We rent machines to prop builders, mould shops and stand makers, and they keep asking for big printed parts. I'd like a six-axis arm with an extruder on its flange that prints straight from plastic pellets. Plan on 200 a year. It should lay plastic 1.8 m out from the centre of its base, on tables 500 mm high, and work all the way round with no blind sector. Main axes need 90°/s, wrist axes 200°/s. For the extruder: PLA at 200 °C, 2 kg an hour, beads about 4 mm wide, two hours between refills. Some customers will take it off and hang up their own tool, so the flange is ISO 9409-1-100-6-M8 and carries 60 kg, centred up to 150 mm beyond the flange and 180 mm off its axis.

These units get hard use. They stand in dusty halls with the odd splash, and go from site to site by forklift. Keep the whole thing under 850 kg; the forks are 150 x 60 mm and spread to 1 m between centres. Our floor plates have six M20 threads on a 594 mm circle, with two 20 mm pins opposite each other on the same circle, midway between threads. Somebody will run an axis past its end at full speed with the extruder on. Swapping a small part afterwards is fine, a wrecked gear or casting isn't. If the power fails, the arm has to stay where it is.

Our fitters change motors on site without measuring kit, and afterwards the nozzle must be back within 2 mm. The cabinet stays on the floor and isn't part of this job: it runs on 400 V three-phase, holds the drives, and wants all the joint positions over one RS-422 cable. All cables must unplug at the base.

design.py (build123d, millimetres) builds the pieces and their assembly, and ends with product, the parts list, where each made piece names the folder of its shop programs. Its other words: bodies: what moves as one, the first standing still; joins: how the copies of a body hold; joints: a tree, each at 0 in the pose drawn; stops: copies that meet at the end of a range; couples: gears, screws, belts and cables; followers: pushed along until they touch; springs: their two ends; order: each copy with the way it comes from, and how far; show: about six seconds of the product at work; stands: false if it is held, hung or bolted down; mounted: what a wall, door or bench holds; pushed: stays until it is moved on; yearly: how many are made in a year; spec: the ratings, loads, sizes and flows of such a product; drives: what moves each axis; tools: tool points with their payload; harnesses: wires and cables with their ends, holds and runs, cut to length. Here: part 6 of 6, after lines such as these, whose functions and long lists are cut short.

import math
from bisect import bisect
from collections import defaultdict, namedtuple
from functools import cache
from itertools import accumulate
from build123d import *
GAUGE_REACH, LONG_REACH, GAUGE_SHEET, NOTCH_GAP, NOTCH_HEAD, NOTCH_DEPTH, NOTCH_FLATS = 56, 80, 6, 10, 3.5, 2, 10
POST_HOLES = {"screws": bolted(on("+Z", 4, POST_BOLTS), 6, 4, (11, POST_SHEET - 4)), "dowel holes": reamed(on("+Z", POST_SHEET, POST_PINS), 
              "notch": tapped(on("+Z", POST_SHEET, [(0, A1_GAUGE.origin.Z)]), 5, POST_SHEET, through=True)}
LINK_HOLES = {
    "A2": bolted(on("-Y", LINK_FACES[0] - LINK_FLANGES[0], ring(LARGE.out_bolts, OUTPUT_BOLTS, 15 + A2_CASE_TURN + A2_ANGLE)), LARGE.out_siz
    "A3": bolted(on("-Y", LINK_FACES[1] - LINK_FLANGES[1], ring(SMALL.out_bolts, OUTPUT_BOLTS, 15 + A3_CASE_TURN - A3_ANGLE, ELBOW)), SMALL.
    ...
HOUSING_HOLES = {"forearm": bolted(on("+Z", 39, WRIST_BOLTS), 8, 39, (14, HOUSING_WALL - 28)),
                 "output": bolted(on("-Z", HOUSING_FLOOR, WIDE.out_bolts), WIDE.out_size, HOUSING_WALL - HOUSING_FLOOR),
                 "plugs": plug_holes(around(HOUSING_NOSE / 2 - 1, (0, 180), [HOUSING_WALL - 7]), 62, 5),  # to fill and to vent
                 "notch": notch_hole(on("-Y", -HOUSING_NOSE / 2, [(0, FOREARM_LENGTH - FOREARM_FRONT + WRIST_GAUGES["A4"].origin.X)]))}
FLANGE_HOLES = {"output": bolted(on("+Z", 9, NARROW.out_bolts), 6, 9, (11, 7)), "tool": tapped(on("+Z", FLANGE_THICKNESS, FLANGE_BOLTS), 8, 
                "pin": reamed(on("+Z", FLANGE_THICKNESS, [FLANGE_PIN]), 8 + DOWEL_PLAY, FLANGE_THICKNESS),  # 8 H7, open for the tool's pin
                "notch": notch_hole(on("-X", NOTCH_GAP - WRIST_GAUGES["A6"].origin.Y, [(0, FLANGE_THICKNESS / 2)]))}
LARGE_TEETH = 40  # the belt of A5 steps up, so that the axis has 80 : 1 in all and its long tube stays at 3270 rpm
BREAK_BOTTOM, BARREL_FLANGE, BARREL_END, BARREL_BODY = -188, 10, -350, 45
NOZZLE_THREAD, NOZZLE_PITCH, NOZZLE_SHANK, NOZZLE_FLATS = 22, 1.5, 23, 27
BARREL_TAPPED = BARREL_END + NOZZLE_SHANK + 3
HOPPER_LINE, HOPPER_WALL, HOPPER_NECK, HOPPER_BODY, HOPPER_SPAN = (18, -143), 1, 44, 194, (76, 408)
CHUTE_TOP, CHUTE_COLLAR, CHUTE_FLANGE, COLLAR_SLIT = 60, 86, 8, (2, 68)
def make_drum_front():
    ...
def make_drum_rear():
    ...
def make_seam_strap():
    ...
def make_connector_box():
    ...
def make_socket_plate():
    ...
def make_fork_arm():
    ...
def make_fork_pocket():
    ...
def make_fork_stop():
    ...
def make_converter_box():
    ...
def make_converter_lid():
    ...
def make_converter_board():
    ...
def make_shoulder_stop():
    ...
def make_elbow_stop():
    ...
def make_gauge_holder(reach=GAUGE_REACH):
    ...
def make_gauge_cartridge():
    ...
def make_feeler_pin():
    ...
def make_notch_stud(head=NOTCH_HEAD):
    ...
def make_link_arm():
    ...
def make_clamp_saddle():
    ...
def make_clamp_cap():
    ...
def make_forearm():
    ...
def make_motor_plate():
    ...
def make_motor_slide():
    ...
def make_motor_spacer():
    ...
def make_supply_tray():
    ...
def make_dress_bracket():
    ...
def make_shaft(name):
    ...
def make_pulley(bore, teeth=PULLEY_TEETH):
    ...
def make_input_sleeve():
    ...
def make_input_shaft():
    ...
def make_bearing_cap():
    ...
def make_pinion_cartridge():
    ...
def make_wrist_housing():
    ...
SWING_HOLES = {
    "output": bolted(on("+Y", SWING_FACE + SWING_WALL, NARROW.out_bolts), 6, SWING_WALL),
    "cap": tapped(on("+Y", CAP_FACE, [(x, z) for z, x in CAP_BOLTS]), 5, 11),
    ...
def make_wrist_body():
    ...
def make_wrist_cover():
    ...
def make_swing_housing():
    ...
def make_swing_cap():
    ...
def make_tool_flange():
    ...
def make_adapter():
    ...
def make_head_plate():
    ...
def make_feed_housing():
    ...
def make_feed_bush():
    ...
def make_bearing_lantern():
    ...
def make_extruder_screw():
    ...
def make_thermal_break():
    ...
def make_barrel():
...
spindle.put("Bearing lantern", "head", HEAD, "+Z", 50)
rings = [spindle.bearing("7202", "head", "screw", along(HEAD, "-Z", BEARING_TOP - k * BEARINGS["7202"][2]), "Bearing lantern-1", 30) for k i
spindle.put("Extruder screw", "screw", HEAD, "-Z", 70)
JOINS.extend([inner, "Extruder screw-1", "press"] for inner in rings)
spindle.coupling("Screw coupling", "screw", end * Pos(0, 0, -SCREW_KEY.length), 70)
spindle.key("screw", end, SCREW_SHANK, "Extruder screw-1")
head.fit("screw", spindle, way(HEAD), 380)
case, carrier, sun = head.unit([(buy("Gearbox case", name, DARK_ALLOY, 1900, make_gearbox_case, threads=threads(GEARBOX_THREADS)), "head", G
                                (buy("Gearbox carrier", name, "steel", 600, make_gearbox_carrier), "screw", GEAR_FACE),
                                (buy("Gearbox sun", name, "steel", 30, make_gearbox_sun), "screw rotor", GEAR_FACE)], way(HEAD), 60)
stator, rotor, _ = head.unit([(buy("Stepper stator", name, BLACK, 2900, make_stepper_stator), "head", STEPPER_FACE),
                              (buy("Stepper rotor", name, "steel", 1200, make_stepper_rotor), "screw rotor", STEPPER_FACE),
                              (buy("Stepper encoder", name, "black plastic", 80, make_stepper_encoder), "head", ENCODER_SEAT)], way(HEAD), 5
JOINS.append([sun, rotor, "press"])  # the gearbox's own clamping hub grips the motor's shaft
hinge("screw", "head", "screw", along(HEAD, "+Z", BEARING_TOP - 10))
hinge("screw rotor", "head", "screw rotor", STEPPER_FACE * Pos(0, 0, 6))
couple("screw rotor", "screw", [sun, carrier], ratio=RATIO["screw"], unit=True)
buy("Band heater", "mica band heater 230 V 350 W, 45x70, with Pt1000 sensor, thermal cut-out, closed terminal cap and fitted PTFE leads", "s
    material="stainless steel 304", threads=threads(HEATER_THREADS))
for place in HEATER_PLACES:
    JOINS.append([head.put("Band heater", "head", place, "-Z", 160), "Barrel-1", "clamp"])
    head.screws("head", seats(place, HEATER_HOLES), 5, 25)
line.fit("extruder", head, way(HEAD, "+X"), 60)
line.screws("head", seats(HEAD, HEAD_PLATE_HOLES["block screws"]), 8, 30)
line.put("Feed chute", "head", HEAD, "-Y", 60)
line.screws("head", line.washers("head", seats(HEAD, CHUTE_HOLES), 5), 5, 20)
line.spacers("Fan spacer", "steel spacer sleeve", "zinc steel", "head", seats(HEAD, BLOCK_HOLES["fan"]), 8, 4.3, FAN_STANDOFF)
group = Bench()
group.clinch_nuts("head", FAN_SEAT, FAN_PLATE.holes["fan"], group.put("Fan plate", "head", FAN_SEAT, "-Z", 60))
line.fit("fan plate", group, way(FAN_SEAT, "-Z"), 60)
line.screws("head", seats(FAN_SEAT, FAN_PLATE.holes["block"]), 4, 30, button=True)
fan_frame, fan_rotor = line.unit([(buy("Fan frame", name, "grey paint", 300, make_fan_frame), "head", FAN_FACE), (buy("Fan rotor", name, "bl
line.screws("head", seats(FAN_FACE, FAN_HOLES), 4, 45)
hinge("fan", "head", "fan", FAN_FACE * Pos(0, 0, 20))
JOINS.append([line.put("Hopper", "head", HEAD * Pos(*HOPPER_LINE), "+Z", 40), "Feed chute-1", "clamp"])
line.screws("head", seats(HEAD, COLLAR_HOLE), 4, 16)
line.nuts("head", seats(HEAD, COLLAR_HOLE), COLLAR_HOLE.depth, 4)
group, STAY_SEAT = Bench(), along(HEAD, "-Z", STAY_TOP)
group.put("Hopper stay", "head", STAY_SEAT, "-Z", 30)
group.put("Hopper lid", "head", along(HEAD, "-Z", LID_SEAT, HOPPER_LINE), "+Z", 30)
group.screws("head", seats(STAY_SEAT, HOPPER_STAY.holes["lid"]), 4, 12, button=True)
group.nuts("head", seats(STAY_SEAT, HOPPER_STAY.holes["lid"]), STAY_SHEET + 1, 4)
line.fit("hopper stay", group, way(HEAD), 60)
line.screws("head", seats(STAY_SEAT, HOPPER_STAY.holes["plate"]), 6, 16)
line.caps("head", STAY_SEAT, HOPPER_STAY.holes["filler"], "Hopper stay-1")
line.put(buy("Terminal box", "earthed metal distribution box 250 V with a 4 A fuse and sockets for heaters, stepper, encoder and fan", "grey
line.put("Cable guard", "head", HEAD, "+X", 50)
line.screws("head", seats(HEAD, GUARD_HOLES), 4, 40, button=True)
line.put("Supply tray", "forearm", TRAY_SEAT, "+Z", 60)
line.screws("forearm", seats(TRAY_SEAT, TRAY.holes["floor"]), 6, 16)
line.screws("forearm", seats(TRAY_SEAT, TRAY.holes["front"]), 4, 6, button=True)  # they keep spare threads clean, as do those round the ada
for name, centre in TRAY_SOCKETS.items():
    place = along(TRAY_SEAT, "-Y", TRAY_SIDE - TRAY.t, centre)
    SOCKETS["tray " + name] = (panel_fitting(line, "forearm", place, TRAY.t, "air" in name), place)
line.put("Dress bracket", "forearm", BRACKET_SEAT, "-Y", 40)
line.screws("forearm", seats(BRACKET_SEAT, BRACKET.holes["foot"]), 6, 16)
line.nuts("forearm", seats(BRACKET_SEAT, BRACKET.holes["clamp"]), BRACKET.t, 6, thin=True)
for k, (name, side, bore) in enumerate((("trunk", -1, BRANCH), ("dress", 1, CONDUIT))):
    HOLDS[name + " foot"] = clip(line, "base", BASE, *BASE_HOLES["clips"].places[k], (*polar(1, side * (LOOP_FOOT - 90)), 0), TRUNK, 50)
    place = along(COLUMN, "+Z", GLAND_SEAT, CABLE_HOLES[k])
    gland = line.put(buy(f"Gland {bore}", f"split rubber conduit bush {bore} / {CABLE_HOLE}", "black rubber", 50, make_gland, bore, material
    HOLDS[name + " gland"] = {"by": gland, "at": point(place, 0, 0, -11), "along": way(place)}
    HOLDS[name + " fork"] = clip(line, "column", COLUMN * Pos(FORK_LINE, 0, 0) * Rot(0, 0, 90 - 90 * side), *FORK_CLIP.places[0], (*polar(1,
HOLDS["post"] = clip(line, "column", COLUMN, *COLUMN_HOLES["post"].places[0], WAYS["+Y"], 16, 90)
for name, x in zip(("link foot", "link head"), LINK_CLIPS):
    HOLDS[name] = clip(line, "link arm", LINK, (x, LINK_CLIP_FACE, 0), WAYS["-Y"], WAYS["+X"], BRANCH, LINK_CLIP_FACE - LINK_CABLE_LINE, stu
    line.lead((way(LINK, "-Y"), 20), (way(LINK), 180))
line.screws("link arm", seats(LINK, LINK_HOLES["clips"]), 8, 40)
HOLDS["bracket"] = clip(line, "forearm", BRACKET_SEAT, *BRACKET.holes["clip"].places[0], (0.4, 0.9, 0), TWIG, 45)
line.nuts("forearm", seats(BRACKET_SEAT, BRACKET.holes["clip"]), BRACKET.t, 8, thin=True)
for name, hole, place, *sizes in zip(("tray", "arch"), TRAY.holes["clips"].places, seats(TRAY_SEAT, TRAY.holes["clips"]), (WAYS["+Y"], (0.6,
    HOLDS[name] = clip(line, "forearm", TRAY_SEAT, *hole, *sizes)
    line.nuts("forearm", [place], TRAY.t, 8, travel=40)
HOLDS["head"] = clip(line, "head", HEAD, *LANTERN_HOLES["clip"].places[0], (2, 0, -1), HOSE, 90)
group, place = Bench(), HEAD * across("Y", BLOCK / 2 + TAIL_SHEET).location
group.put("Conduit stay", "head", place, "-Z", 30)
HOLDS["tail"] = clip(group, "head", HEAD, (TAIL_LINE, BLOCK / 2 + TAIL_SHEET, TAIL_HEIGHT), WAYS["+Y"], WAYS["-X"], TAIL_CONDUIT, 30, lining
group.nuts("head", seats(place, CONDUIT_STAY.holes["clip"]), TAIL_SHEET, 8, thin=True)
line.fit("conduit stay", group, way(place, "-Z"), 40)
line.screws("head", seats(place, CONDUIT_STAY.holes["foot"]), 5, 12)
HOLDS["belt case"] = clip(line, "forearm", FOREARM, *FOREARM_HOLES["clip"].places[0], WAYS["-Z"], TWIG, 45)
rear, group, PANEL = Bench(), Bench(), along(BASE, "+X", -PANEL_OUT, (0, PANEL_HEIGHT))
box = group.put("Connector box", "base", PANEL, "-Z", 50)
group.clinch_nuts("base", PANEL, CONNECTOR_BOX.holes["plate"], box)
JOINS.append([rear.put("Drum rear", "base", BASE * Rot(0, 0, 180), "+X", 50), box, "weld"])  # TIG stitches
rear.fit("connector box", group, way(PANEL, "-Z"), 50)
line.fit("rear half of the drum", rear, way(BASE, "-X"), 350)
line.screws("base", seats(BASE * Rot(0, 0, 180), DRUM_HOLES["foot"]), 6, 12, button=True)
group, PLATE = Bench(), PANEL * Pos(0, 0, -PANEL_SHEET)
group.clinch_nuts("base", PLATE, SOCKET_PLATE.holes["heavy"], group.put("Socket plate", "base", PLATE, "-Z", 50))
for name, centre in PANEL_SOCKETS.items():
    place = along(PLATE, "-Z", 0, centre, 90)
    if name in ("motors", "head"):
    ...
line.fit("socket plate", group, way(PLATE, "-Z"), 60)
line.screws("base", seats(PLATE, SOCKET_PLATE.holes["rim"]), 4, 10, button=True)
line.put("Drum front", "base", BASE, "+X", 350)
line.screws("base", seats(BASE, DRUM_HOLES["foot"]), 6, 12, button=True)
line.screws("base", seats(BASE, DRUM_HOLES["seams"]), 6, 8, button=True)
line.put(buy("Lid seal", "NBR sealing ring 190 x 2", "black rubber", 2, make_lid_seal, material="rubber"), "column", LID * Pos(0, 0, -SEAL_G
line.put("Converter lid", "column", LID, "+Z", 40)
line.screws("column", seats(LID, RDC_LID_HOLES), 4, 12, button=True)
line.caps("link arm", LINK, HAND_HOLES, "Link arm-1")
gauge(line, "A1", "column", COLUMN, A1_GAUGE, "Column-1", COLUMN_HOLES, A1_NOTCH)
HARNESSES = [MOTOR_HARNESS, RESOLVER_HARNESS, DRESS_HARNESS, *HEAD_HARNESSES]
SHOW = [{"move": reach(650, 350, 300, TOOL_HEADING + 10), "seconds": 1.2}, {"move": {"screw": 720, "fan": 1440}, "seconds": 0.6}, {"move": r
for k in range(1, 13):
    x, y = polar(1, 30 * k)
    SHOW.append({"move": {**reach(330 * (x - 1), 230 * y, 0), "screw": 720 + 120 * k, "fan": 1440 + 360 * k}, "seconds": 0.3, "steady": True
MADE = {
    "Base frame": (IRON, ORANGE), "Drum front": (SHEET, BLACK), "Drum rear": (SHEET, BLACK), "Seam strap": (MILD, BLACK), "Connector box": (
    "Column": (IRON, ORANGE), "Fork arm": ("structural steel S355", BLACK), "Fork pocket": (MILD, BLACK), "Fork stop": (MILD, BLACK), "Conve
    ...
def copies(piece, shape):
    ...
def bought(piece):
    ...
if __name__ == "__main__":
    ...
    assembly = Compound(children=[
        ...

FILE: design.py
        *bought("A2 crankshaft"),  # A2 crankshaft
        *bought("A2 cycloid disc"),  # A2 cycloid disc
        *bought("A2 main bearing"),  # A2 main bearing
        *bought("A2 shaft seal"),  # A2 shaft seal
        *copies("Shoulder stop", make_shoulder_stop()),  # Shoulder stop
        *bought("Buffer 40x15"),  # Buffer 40x15
        *bought("A2 input pinion"),  # A2 input pinion
        *bought("Warning plate"),  # Warning plate
        *copies("Fork arm", make_fork_arm()),  # Fork arm
        *copies("Fork pocket", make_fork_pocket()),  # Fork pocket
        *copies("Fork stop", make_fork_stop()),  # Fork stop
        *bought("Cap screw M16x45"),  # Cap screw M16x45
        PLACES["Converter box"][0] * make_converter_box(),  # Converter box-1
        *bought("Button screw M6x16"),  # Button screw M6x16
        *bought("Board spacer"),  # Board spacer
        PLACES["Converter board"][0] * make_converter_board(),  # Converter board-1
        *bought("Cap screw M3x16"),  # Cap screw M3x16
        *bought("Screen rail"),  # Screen rail
        *bought("Cap screw M4x10"),  # Cap screw M4x10
        *bought("Cable entry"),  # Cable entry
        *bought("Cap screw M4x20"),  # Cap screw M4x20
        PLACES["Link arm"][0] * make_link_arm(),  # Link arm-1
        *copies("Notch stud", make_notch_stud()),  # Notch stud
        *bought("Dowel 4x14"),  # Dowel 4x14
        *copies("Gauge holder", make_gauge_holder()),  # Gauge holder
        *bought("Cap screw M5x16"),  # Cap screw M5x16
        *copies("Gauge cartridge", make_gauge_cartridge()),  # Gauge cartridge
        *bought("Gauge spring"),  # Gauge spring
        *copies("Feeler pin", make_feeler_pin()),  # Feeler pin
        *bought("Feeler clip"),  # Feeler clip
        PLACES["Forearm"][0] * make_forearm(),  # Forearm-1
        *bought("A3 reducer case"),  # A3 reducer case
        *bought("A3 reducer carrier"),  # A3 reducer carrier
        *bought("A3 crankshaft"),  # A3 crankshaft
        *bought("A3 cycloid disc"),  # A3 cycloid disc
        *bought("A3 main bearing"),  # A3 main bearing
        *bought("A3 shaft seal"),  # A3 shaft seal
        *copies("Elbow stop", make_elbow_stop()),  # Elbow stop
        *bought("Hole cap 60"),  # Hole cap 60
        *bought("Elbow motor housing"),  # Elbow motor housing
        *bought("Elbow motor rotor"),  # Elbow motor rotor
        *bought("Elbow motor stator"),  # Elbow motor stator
        *bought("Elbow motor brake"),  # Elbow motor brake
        *bought("Elbow motor resolver"),  # Elbow motor resolver
        *bought("Elbow motor bearing"),  # Elbow motor bearing
        *bought("A3 input pinion"),  # A3 input pinion
        PLACES["Wrist body"][0] * make_wrist_body(),  # Wrist body-1
        *bought("Bearing 6804 outer ring"),  # Bearing 6804 outer ring
        *bought("Bearing 6804 inner ring"),  # Bearing 6804 inner ring
        PLACES["A5 tube"][0] * make_shaft("A5 tube"),  # A5 tube-1
        *bought("Steady bush"),  # Steady bush
        *bought("Needle bearing"),  # Needle bearing
        *bought("Circlip 20"),  # Circlip 20
        *bought("Shim 20x7.4"),  # Shim 20x7.4
        *bought("Mitre gear 20"),  # Mitre gear 20
        *bought("Key 3"),  # Key 3
        *bought("Pinned mitre gear"),  # Pinned mitre gear
        PLACES["A6 shaft"][0] * make_shaft("A6 shaft"),  # A6 shaft-1
        *bought("Cross pin"),  # Cross pin
        *bought("Circlip 10"),  # Circlip 10
        *bought("Bearing 6900 outer ring"),  # Bearing 6900 outer ring
        *bought("Bearing 6900 inner ring"),  # Bearing 6900 inner ring
        PLACES["Bearing cap"][0] * make_bearing_cap(),  # Bearing cap-1
        *bought("Button screw M4x10"),  # Button screw M4x10
        *bought("Buffer 40x13"),  # Buffer 40x13
        *copies("Pinion cartridge", make_pinion_cartridge()),  # Pinion cartridge
        *bought("Bearing 6000 outer ring"),  # Bearing 6000 outer ring
        *bought("Bearing 6000 inner ring"),  # Bearing 6000 inner ring
        PLACES["Short pinion shaft"][0] * make_shaft("Short pinion shaft"),  # Short pinion shaft-1
        *bought("Shim 10x1"),  # Shim 10x1
        *bought("Mitre gear 10"),  # Mitre gear 10
        *copies("Long pinion shaft", make_shaft("Long pinion shaft")),  # Long pinion shaft
        *bought("Bearing 6904 outer ring"),  # Bearing 6904 outer ring
        *bought("Bearing 6904 inner ring"),  # Bearing 6904 inner ring
        *bought("A5 wave generator"),  # A5 wave generator
        *bought("A5 flexspline"),  # A5 flexspline
        *bought("A5 circular spline"),  # A5 circular spline
        *bought("A5 crossed rollers"),  # A5 crossed rollers
        PLACES["Input sleeve"][0] * make_input_sleeve(),  # Input sleeve-1
        *bought("Cap screw M5x20"),  # Cap screw M5x20
        *bought("Shim 20x3.5"),  # Shim 20x3.5
        PLACES["Large pulley"][0] * make_pulley(10, LARGE_TEETH),  # Large pulley-1
        *bought("Set screw M4x16"),  # Set screw M4x16
        *bought("Belt 555"),  # Belt 555
        *copies("Pulley 20", make_pulley(20)),  # Pulley 20
        *bought("Set screw M4x12"),  # Set screw M4x12
        *bought("A5 tensioner stud"),  # A5 tensioner stud
        *bought("Tensioner roller"),  # Tensioner roller
        *bought("Cap screw M4x25"),  # Cap screw M4x25
        PLACES["Swing housing"][0] * make_swing_housing(),  # Swing housing-1
        *bought("Bearing 6902 outer ring"),  # Bearing 6902 outer ring
        *bought("Bearing 6902 inner ring"),  # Bearing 6902 inner ring
        *bought("Washer M6"),  # Washer M6
        *bought("Cap screw M6x20"),  # Cap screw M6x20
        *copies("Pulley 10", make_pulley(10)),  # Pulley 10
        *bought("Belt 425"),  # Belt 425
        *bought("A6 tensioner stud"),  # A6 tensioner stud
        *bought("Cap screw M4x40"),  # Cap screw M4x40
        *bought("A6 wave generator"),  # A6 wave generator
        *bought("A6 flexspline"),  # A6 flexspline
        *bought("A6 circular spline"),  # A6 circular spline
        *bought("A6 bearing ring"),  # A6 bearing ring
        *bought("A6 crossed rollers"),  # A6 crossed rollers
        PLACES["Input shaft"][0] * make_input_shaft(),  # Input shaft-1
        *bought("Cap screw M5x45"),  # Cap screw M5x45
        PLACES["Tool flange"][0] * make_tool_flange(),  # Tool flange-1
        PLACES["Swing cap"][0] * make_swing_cap(),  # Swing cap-1
        PLACES["Wrist cover"][0] * make_wrist_cover(),  # Wrist cover-1
        *bought("A4 wave generator"),  # A4 wave generator
        *bought("A4 flexspline"),  # A4 flexspline
        *bought("A4 circular spline"),  # A4 circular spline
        *bought("A4 bearing ring"),  # A4 bearing ring
        *bought("A4 crossed rollers"),  # A4 crossed rollers
        PLACES["A4 tube"][0] * make_shaft("A4 tube"),  # A4 tube-1
        *bought("Cap screw M5x70"),  # Cap screw M5x70
        PLACES["Wrist housing"][0] * make_wrist_housing(),  # Wrist housing-1
        *bought("Washer M8"),  # Washer M8
        *bought("Cap screw M8x40"),  # Cap screw M8x40
        *bought("Tube seal"),  # Tube seal
        *bought("Cap screw M8x55"),  # Cap screw M8x55
        *copies("Long gauge holder", make_gauge_holder(LONG_REACH)),  # Long gauge holder
        *bought("Bearing 6806 outer ring"),  # Bearing 6806 outer ring
        *bought("Bearing 6806 inner ring"),  # Bearing 6806 inner ring
        PLACES["Pulley 30"][0] * make_pulley(30),  # Pulley 30-1
        *bought("Set screw M4x6"),  # Set screw M4x6
        *bought("Shaft coupling"),  # Shaft coupling
        *bought("Set screw M4x8"),  # Set screw M4x8
        PLACES["Motor plate"][0] * make_motor_plate(),  # Motor plate-1
        *bought("Cap screw M6x25"),  # Cap screw M6x25
        *copies("Motor slide", make_motor_slide()),  # Motor slide
        *bought("Wrist motor housing"),  # Wrist motor housing
        *bought("Wrist motor rotor"),  # Wrist motor rotor
        *bought("Wrist motor stator"),  # Wrist motor stator
        *bought("Wrist motor brake"),  # Wrist motor brake
        *bought("Wrist motor resolver"),  # Wrist motor resolver
        *bought("Wrist motor bearing"),  # Wrist motor bearing
        *copies("Pulley 19", make_pulley(19)),  # Pulley 19
        PLACES["Motor spacer"][0] * make_motor_spacer(),  # Motor spacer-1
        *bought("Cap screw M6x80"),  # Cap screw M6x80
        *bought("Set screw M8x8"),  # Set screw M8x8
        PLACES["Adapter"][0] * make_adapter(),  # Adapter-1
        *bought("Dowel"),  # Dowel
        *bought("Button screw M4x6"),  # Button screw M4x6
        *bought("Cap screw M5x8"),  # Cap screw M5x8
        *bought("Dowel 6x16"),  # Dowel 6x16
        PLACES["Head plate"][0] * make_head_plate(),  # Head plate-1
        *bought("Cap screw M8x20"),  # Cap screw M8x20
        PLACES["Feed housing"][0] * make_feed_housing(),  # Feed housing-1
        PLACES["Feed bush"][0] * make_feed_bush(),  # Feed bush-1
        PLACES["Thermal break"][0] * make_thermal_break(),  # Thermal break-1
        *bought("Steatite bush"),  # Steatite bush
        PLACES["Barrel"][0] * make_barrel(),  # Barrel-1
        *bought("Steatite washer"),  # Steatite washer
        *bought("Stainless screw M6x40"),  # Stainless screw M6x40
        PLACES["Bearing lantern"][0] * make_bearing_lantern(),  # Bearing lantern-1
        *bought("Bearing 7202 outer ring"),  # Bearing 7202 outer ring
        *bought("Bearing 7202 inner ring"),  # Bearing 7202 inner ring
        PLACES["Extruder screw"][0] * make_extruder_screw(),  # Extruder screw-1
        *bought("Screw coupling"),  # Screw coupling
        *bought("Key 5"),  # Key 5
        *bought("Cap screw M6x60"),  # Cap screw M6x60
        *bought("Gearbox case"),  # Gearbox case
        *bought("Gearbox carrier"),  # Gearbox carrier
        *bought("Gearbox sun"),  # Gearbox sun
        *bought("Stepper stator"),  # Stepper stator
        *bought("Stepper rotor"),  # Stepper rotor
        *bought("Stepper encoder"),  # Stepper encoder
        *bought("Band heater"),  # Band heater
        *bought("Cap screw M5x25"),  # Cap screw M5x25
        PLACES["Nozzle"][0] * make_nozzle(),  # Nozzle-1
        *bought("Cap screw M8x30"),  # Cap screw M8x30
        PLACES["Feed chute"][0] * make_feed_chute(),  # Feed chute-1
        *bought("Washer M5"),  # Washer M5
        *bought("Fan spacer"),  # Fan spacer
        PLACES["Fan plate"][0] * make_fan_plate(),  # Fan plate-1
        *bought("Clinch nut"),  # Clinch nut
        *bought("Button screw M4x30"),  # Button screw M4x30
        *bought("Fan frame"),  # Fan frame
        *bought("Fan rotor"),  # Fan rotor
        *bought("Cap screw M4x45"),  # Cap screw M4x45
        PLACES["Hopper"][0] * make_hopper(),  # Hopper-1
        *bought("Cap screw M4x16"),  # Cap screw M4x16
        *bought("Nut M4"),  # Nut M4
        PLACES["Hopper stay"][0] * make_hopper_stay(),  # Hopper stay-1
        PLACES["Hopper lid"][0] * make_hopper_lid(),  # Hopper lid-1
        *bought("Button screw M4x12"),  # Button screw M4x12
        *bought("Hole cap 70"),  # Hole cap 70
        *bought("Terminal box"),  # Terminal box
        PLACES["Cable guard"][0] * make_cable_guard(),  # Cable guard-1
        *bought("Button screw M4x40"),  # Button screw M4x40
        PLACES["Supply tray"][0] * make_supply_tray(),  # Supply tray-1
        *bought("Round socket"),  # Round socket
        *bought("Lock nut M20"),  # Lock nut M20
        *bought("Air union"),  # Air union
        *bought("Lock nut M22"),  # Lock nut M22
        PLACES["Dress bracket"][0] * make_dress_bracket(),  # Dress bracket-1
        *copies("Clamp saddle", make_clamp_saddle()),  # Clamp saddle
        *bought("Clamp liner"),  # Clamp liner
        *copies("Clamp cap", make_clamp_cap()),  # Clamp cap
        *bought("Cap screw M6x90"),  # Cap screw M6x90
        *bought("Conduit cuff"),  # Conduit cuff
        *bought("Thin nut M6"),  # Thin nut M6
        *bought("Conduit clip 33x50"),  # Conduit clip 33x50
        *bought("Gland 39"),  # Gland 39
        *bought("Conduit clip 39x67"),  # Conduit clip 39x67
        *bought("Gland 48"),  # Gland 48
        *bought("Conduit clip 48x67"),  # Conduit clip 48x67
        *bought("Conduit clip 16x90"),  # Conduit clip 16x90
        *bought("Conduit clip 39x52"),  # Conduit clip 39x52
        *bought("Conduit clip 26x45"),  # Conduit clip 26x45
        *bought("Thin nut M8"),  # Thin nut M8
        *bought("Conduit clip 26x80"),  # Conduit clip 26x80
        *bought("Nut M8"),  # Nut M8
        *bought("Swivel clip 24x90"),  # Swivel clip 24x90
        *bought("Conduit clip 24x90"),  # Conduit clip 24x90
        PLACES["Conduit stay"][0] * make_conduit_stay(),  # Conduit stay-1
        *bought("Conduit clip 19x30"),  # Conduit clip 19x30
        *bought("Cap screw M5x12"),  # Cap screw M5x12
        *bought("Lock washer M6"),  # Lock washer M6
        *bought("Cap screw M6x12"),  # Cap screw M6x12
        *bought("Lock washer M5"),  # Lock washer M5
        PLACES["Connector box"][0] * make_connector_box(),  # Connector box-1
        PLACES["Drum rear"][0] * make_drum_rear(),  # Drum rear-1
        *copies("Seam strap", make_seam_strap()),  # Seam strap
        *bought("Button screw M6x8"),  # Button screw M6x8
        *bought("Button screw M6x12"),  # Button screw M6x12
        PLACES["Socket plate"][0] * make_socket_plate(),  # Socket plate-1
        *bought("Heavy socket"),  # Heavy socket
        *bought("Cap screw M4x12"),  # Cap screw M4x12
        *bought("Nut M5"),  # Nut M5
        PLACES["Drum front"][0] * make_drum_front(),  # Drum front-1
        *bought("Lid seal"),  # Lid seal
        PLACES["Converter lid"][0] * make_converter_lid(),  # Converter lid-1
        *bought("Hole cap 100"),  # Hole cap 100
    ])

PLANNED = {"Gauge cartridge": thread(8, -1.5, -GAUGE_SHEET), **dict.fromkeys(("Gauge holder", "Long gauge holder"), thread(8, GAUGE_SHEET, 0, False)),
           **dict.fromkeys(("Notch stud", "Long notch stud"), thread(5, -1.2, -7)), "Notch post": threads(POST_HOLES["notch"]),
           **{name: threads(holes["notch"]) for name, holes in (("Link arm", LINK_HOLES), ("Wrist housing", HOUSING_HOLES), ("Swing housing", SWING_HOLES), ("Tool flange", FLANGE_HOLES))},
           "Nozzle": thread(NOZZLE_THREAD, 3, NOZZLE_SHANK, pitch=NOZZLE_PITCH), "Barrel": thread(NOZZLE_THREAD, BARREL_END, BARREL_TAPPED, False, NOZZLE_PITCH)}
# Rated is the motor's lasting torque at low speed and at its drive's current, times the ratio, times 0.85 (0.75 in the wrist), and within the gear's rating.
# The rated load, with its centre 150 mm out and 180 mm aside, asks 224 N m of A4 and A5
# The gear of A1 would allow 128 degrees a second; 102 spares its stop buffer
TORQUES = {"A1": (2100, 5000, 102), "A2": (3600, 6500, 102), "A3": (1200, 3600, 128), "A4": (255, 480, 260), "A5": (250, 398, 245), "A6": (155, 300, 322)}  # rated, peak, speed
product = {
    "name": "Six-axis arm with pellet extruder",
    "yearly": 200,
    "pieces": {**{name: {"folder": name.lower().replace(" ", "_"), "material": material, "finish": finish, **({"threads": PLANNED[name]} if name in PLANNED else {})}
                  for name, (material, finish) in MADE.items()}, **BOUGHT},
    "bodies": dict(BODIES),
    "joins": JOINS,
    "joints": JOINTS,  # the ranges of the six axes are the controller's; the buffers of A1, A2, A3 and A5 stand about two degrees beyond
    "stops": STOPS,
    "springs": SPRINGS,
    "followers": [{"joint": "drag ring", "between": ["Drag ring-1", *A1_BUFFERS], "pushed": True}],
    "couples": COUPLES,
    "drives": [*({"joint": axis, "by": list(MOTORS[axis][1:3]), "rated": rated, "peak": peak, "speed": speed, "brake": True, **({"with": "A4"} if axis in ("A5", "A6") else {})}
                 for axis, (rated, peak, speed) in TORQUES.items()),
               {"joint": "screw", "by": [stator, rotor], "rated": 35, "peak": 50, "speed": 480},
               {"joint": "fan", "by": [fan_frame, fan_rotor], "rated": 0.015, "peak": 0.03, "speed": 16000}],
    "tools": [{"on": "Tool flange-1", "at": point(FLANGE, 0, 0, 0), "payload_kg": 60}],
    "harnesses": HARNESSES,
    "order": line.steps,
    "show": SHOW,
    "stands": False,
    "mounted": ["Base frame-1"],
    "spec": {"grams": 690000,
             "volts": 400, "mates": [["Tool flange-1", "PCD 100"]], "hot": {"Band heater-1": 220, "Band heater-2": 220},
             "loads": [{"in": "Barrel-1", "bar": 50}, {"joint": "screw", "newton_metres": 35}],
             "flows": [{"of": "plastic pellets and their melt", "bar": 0, "in": point(HEAD, *HOPPER_LINE, CHUTE_COLLAR), "out": point(HEAD, 0, 0, BARREL_END - 22), "bore": 1.5}]},
}
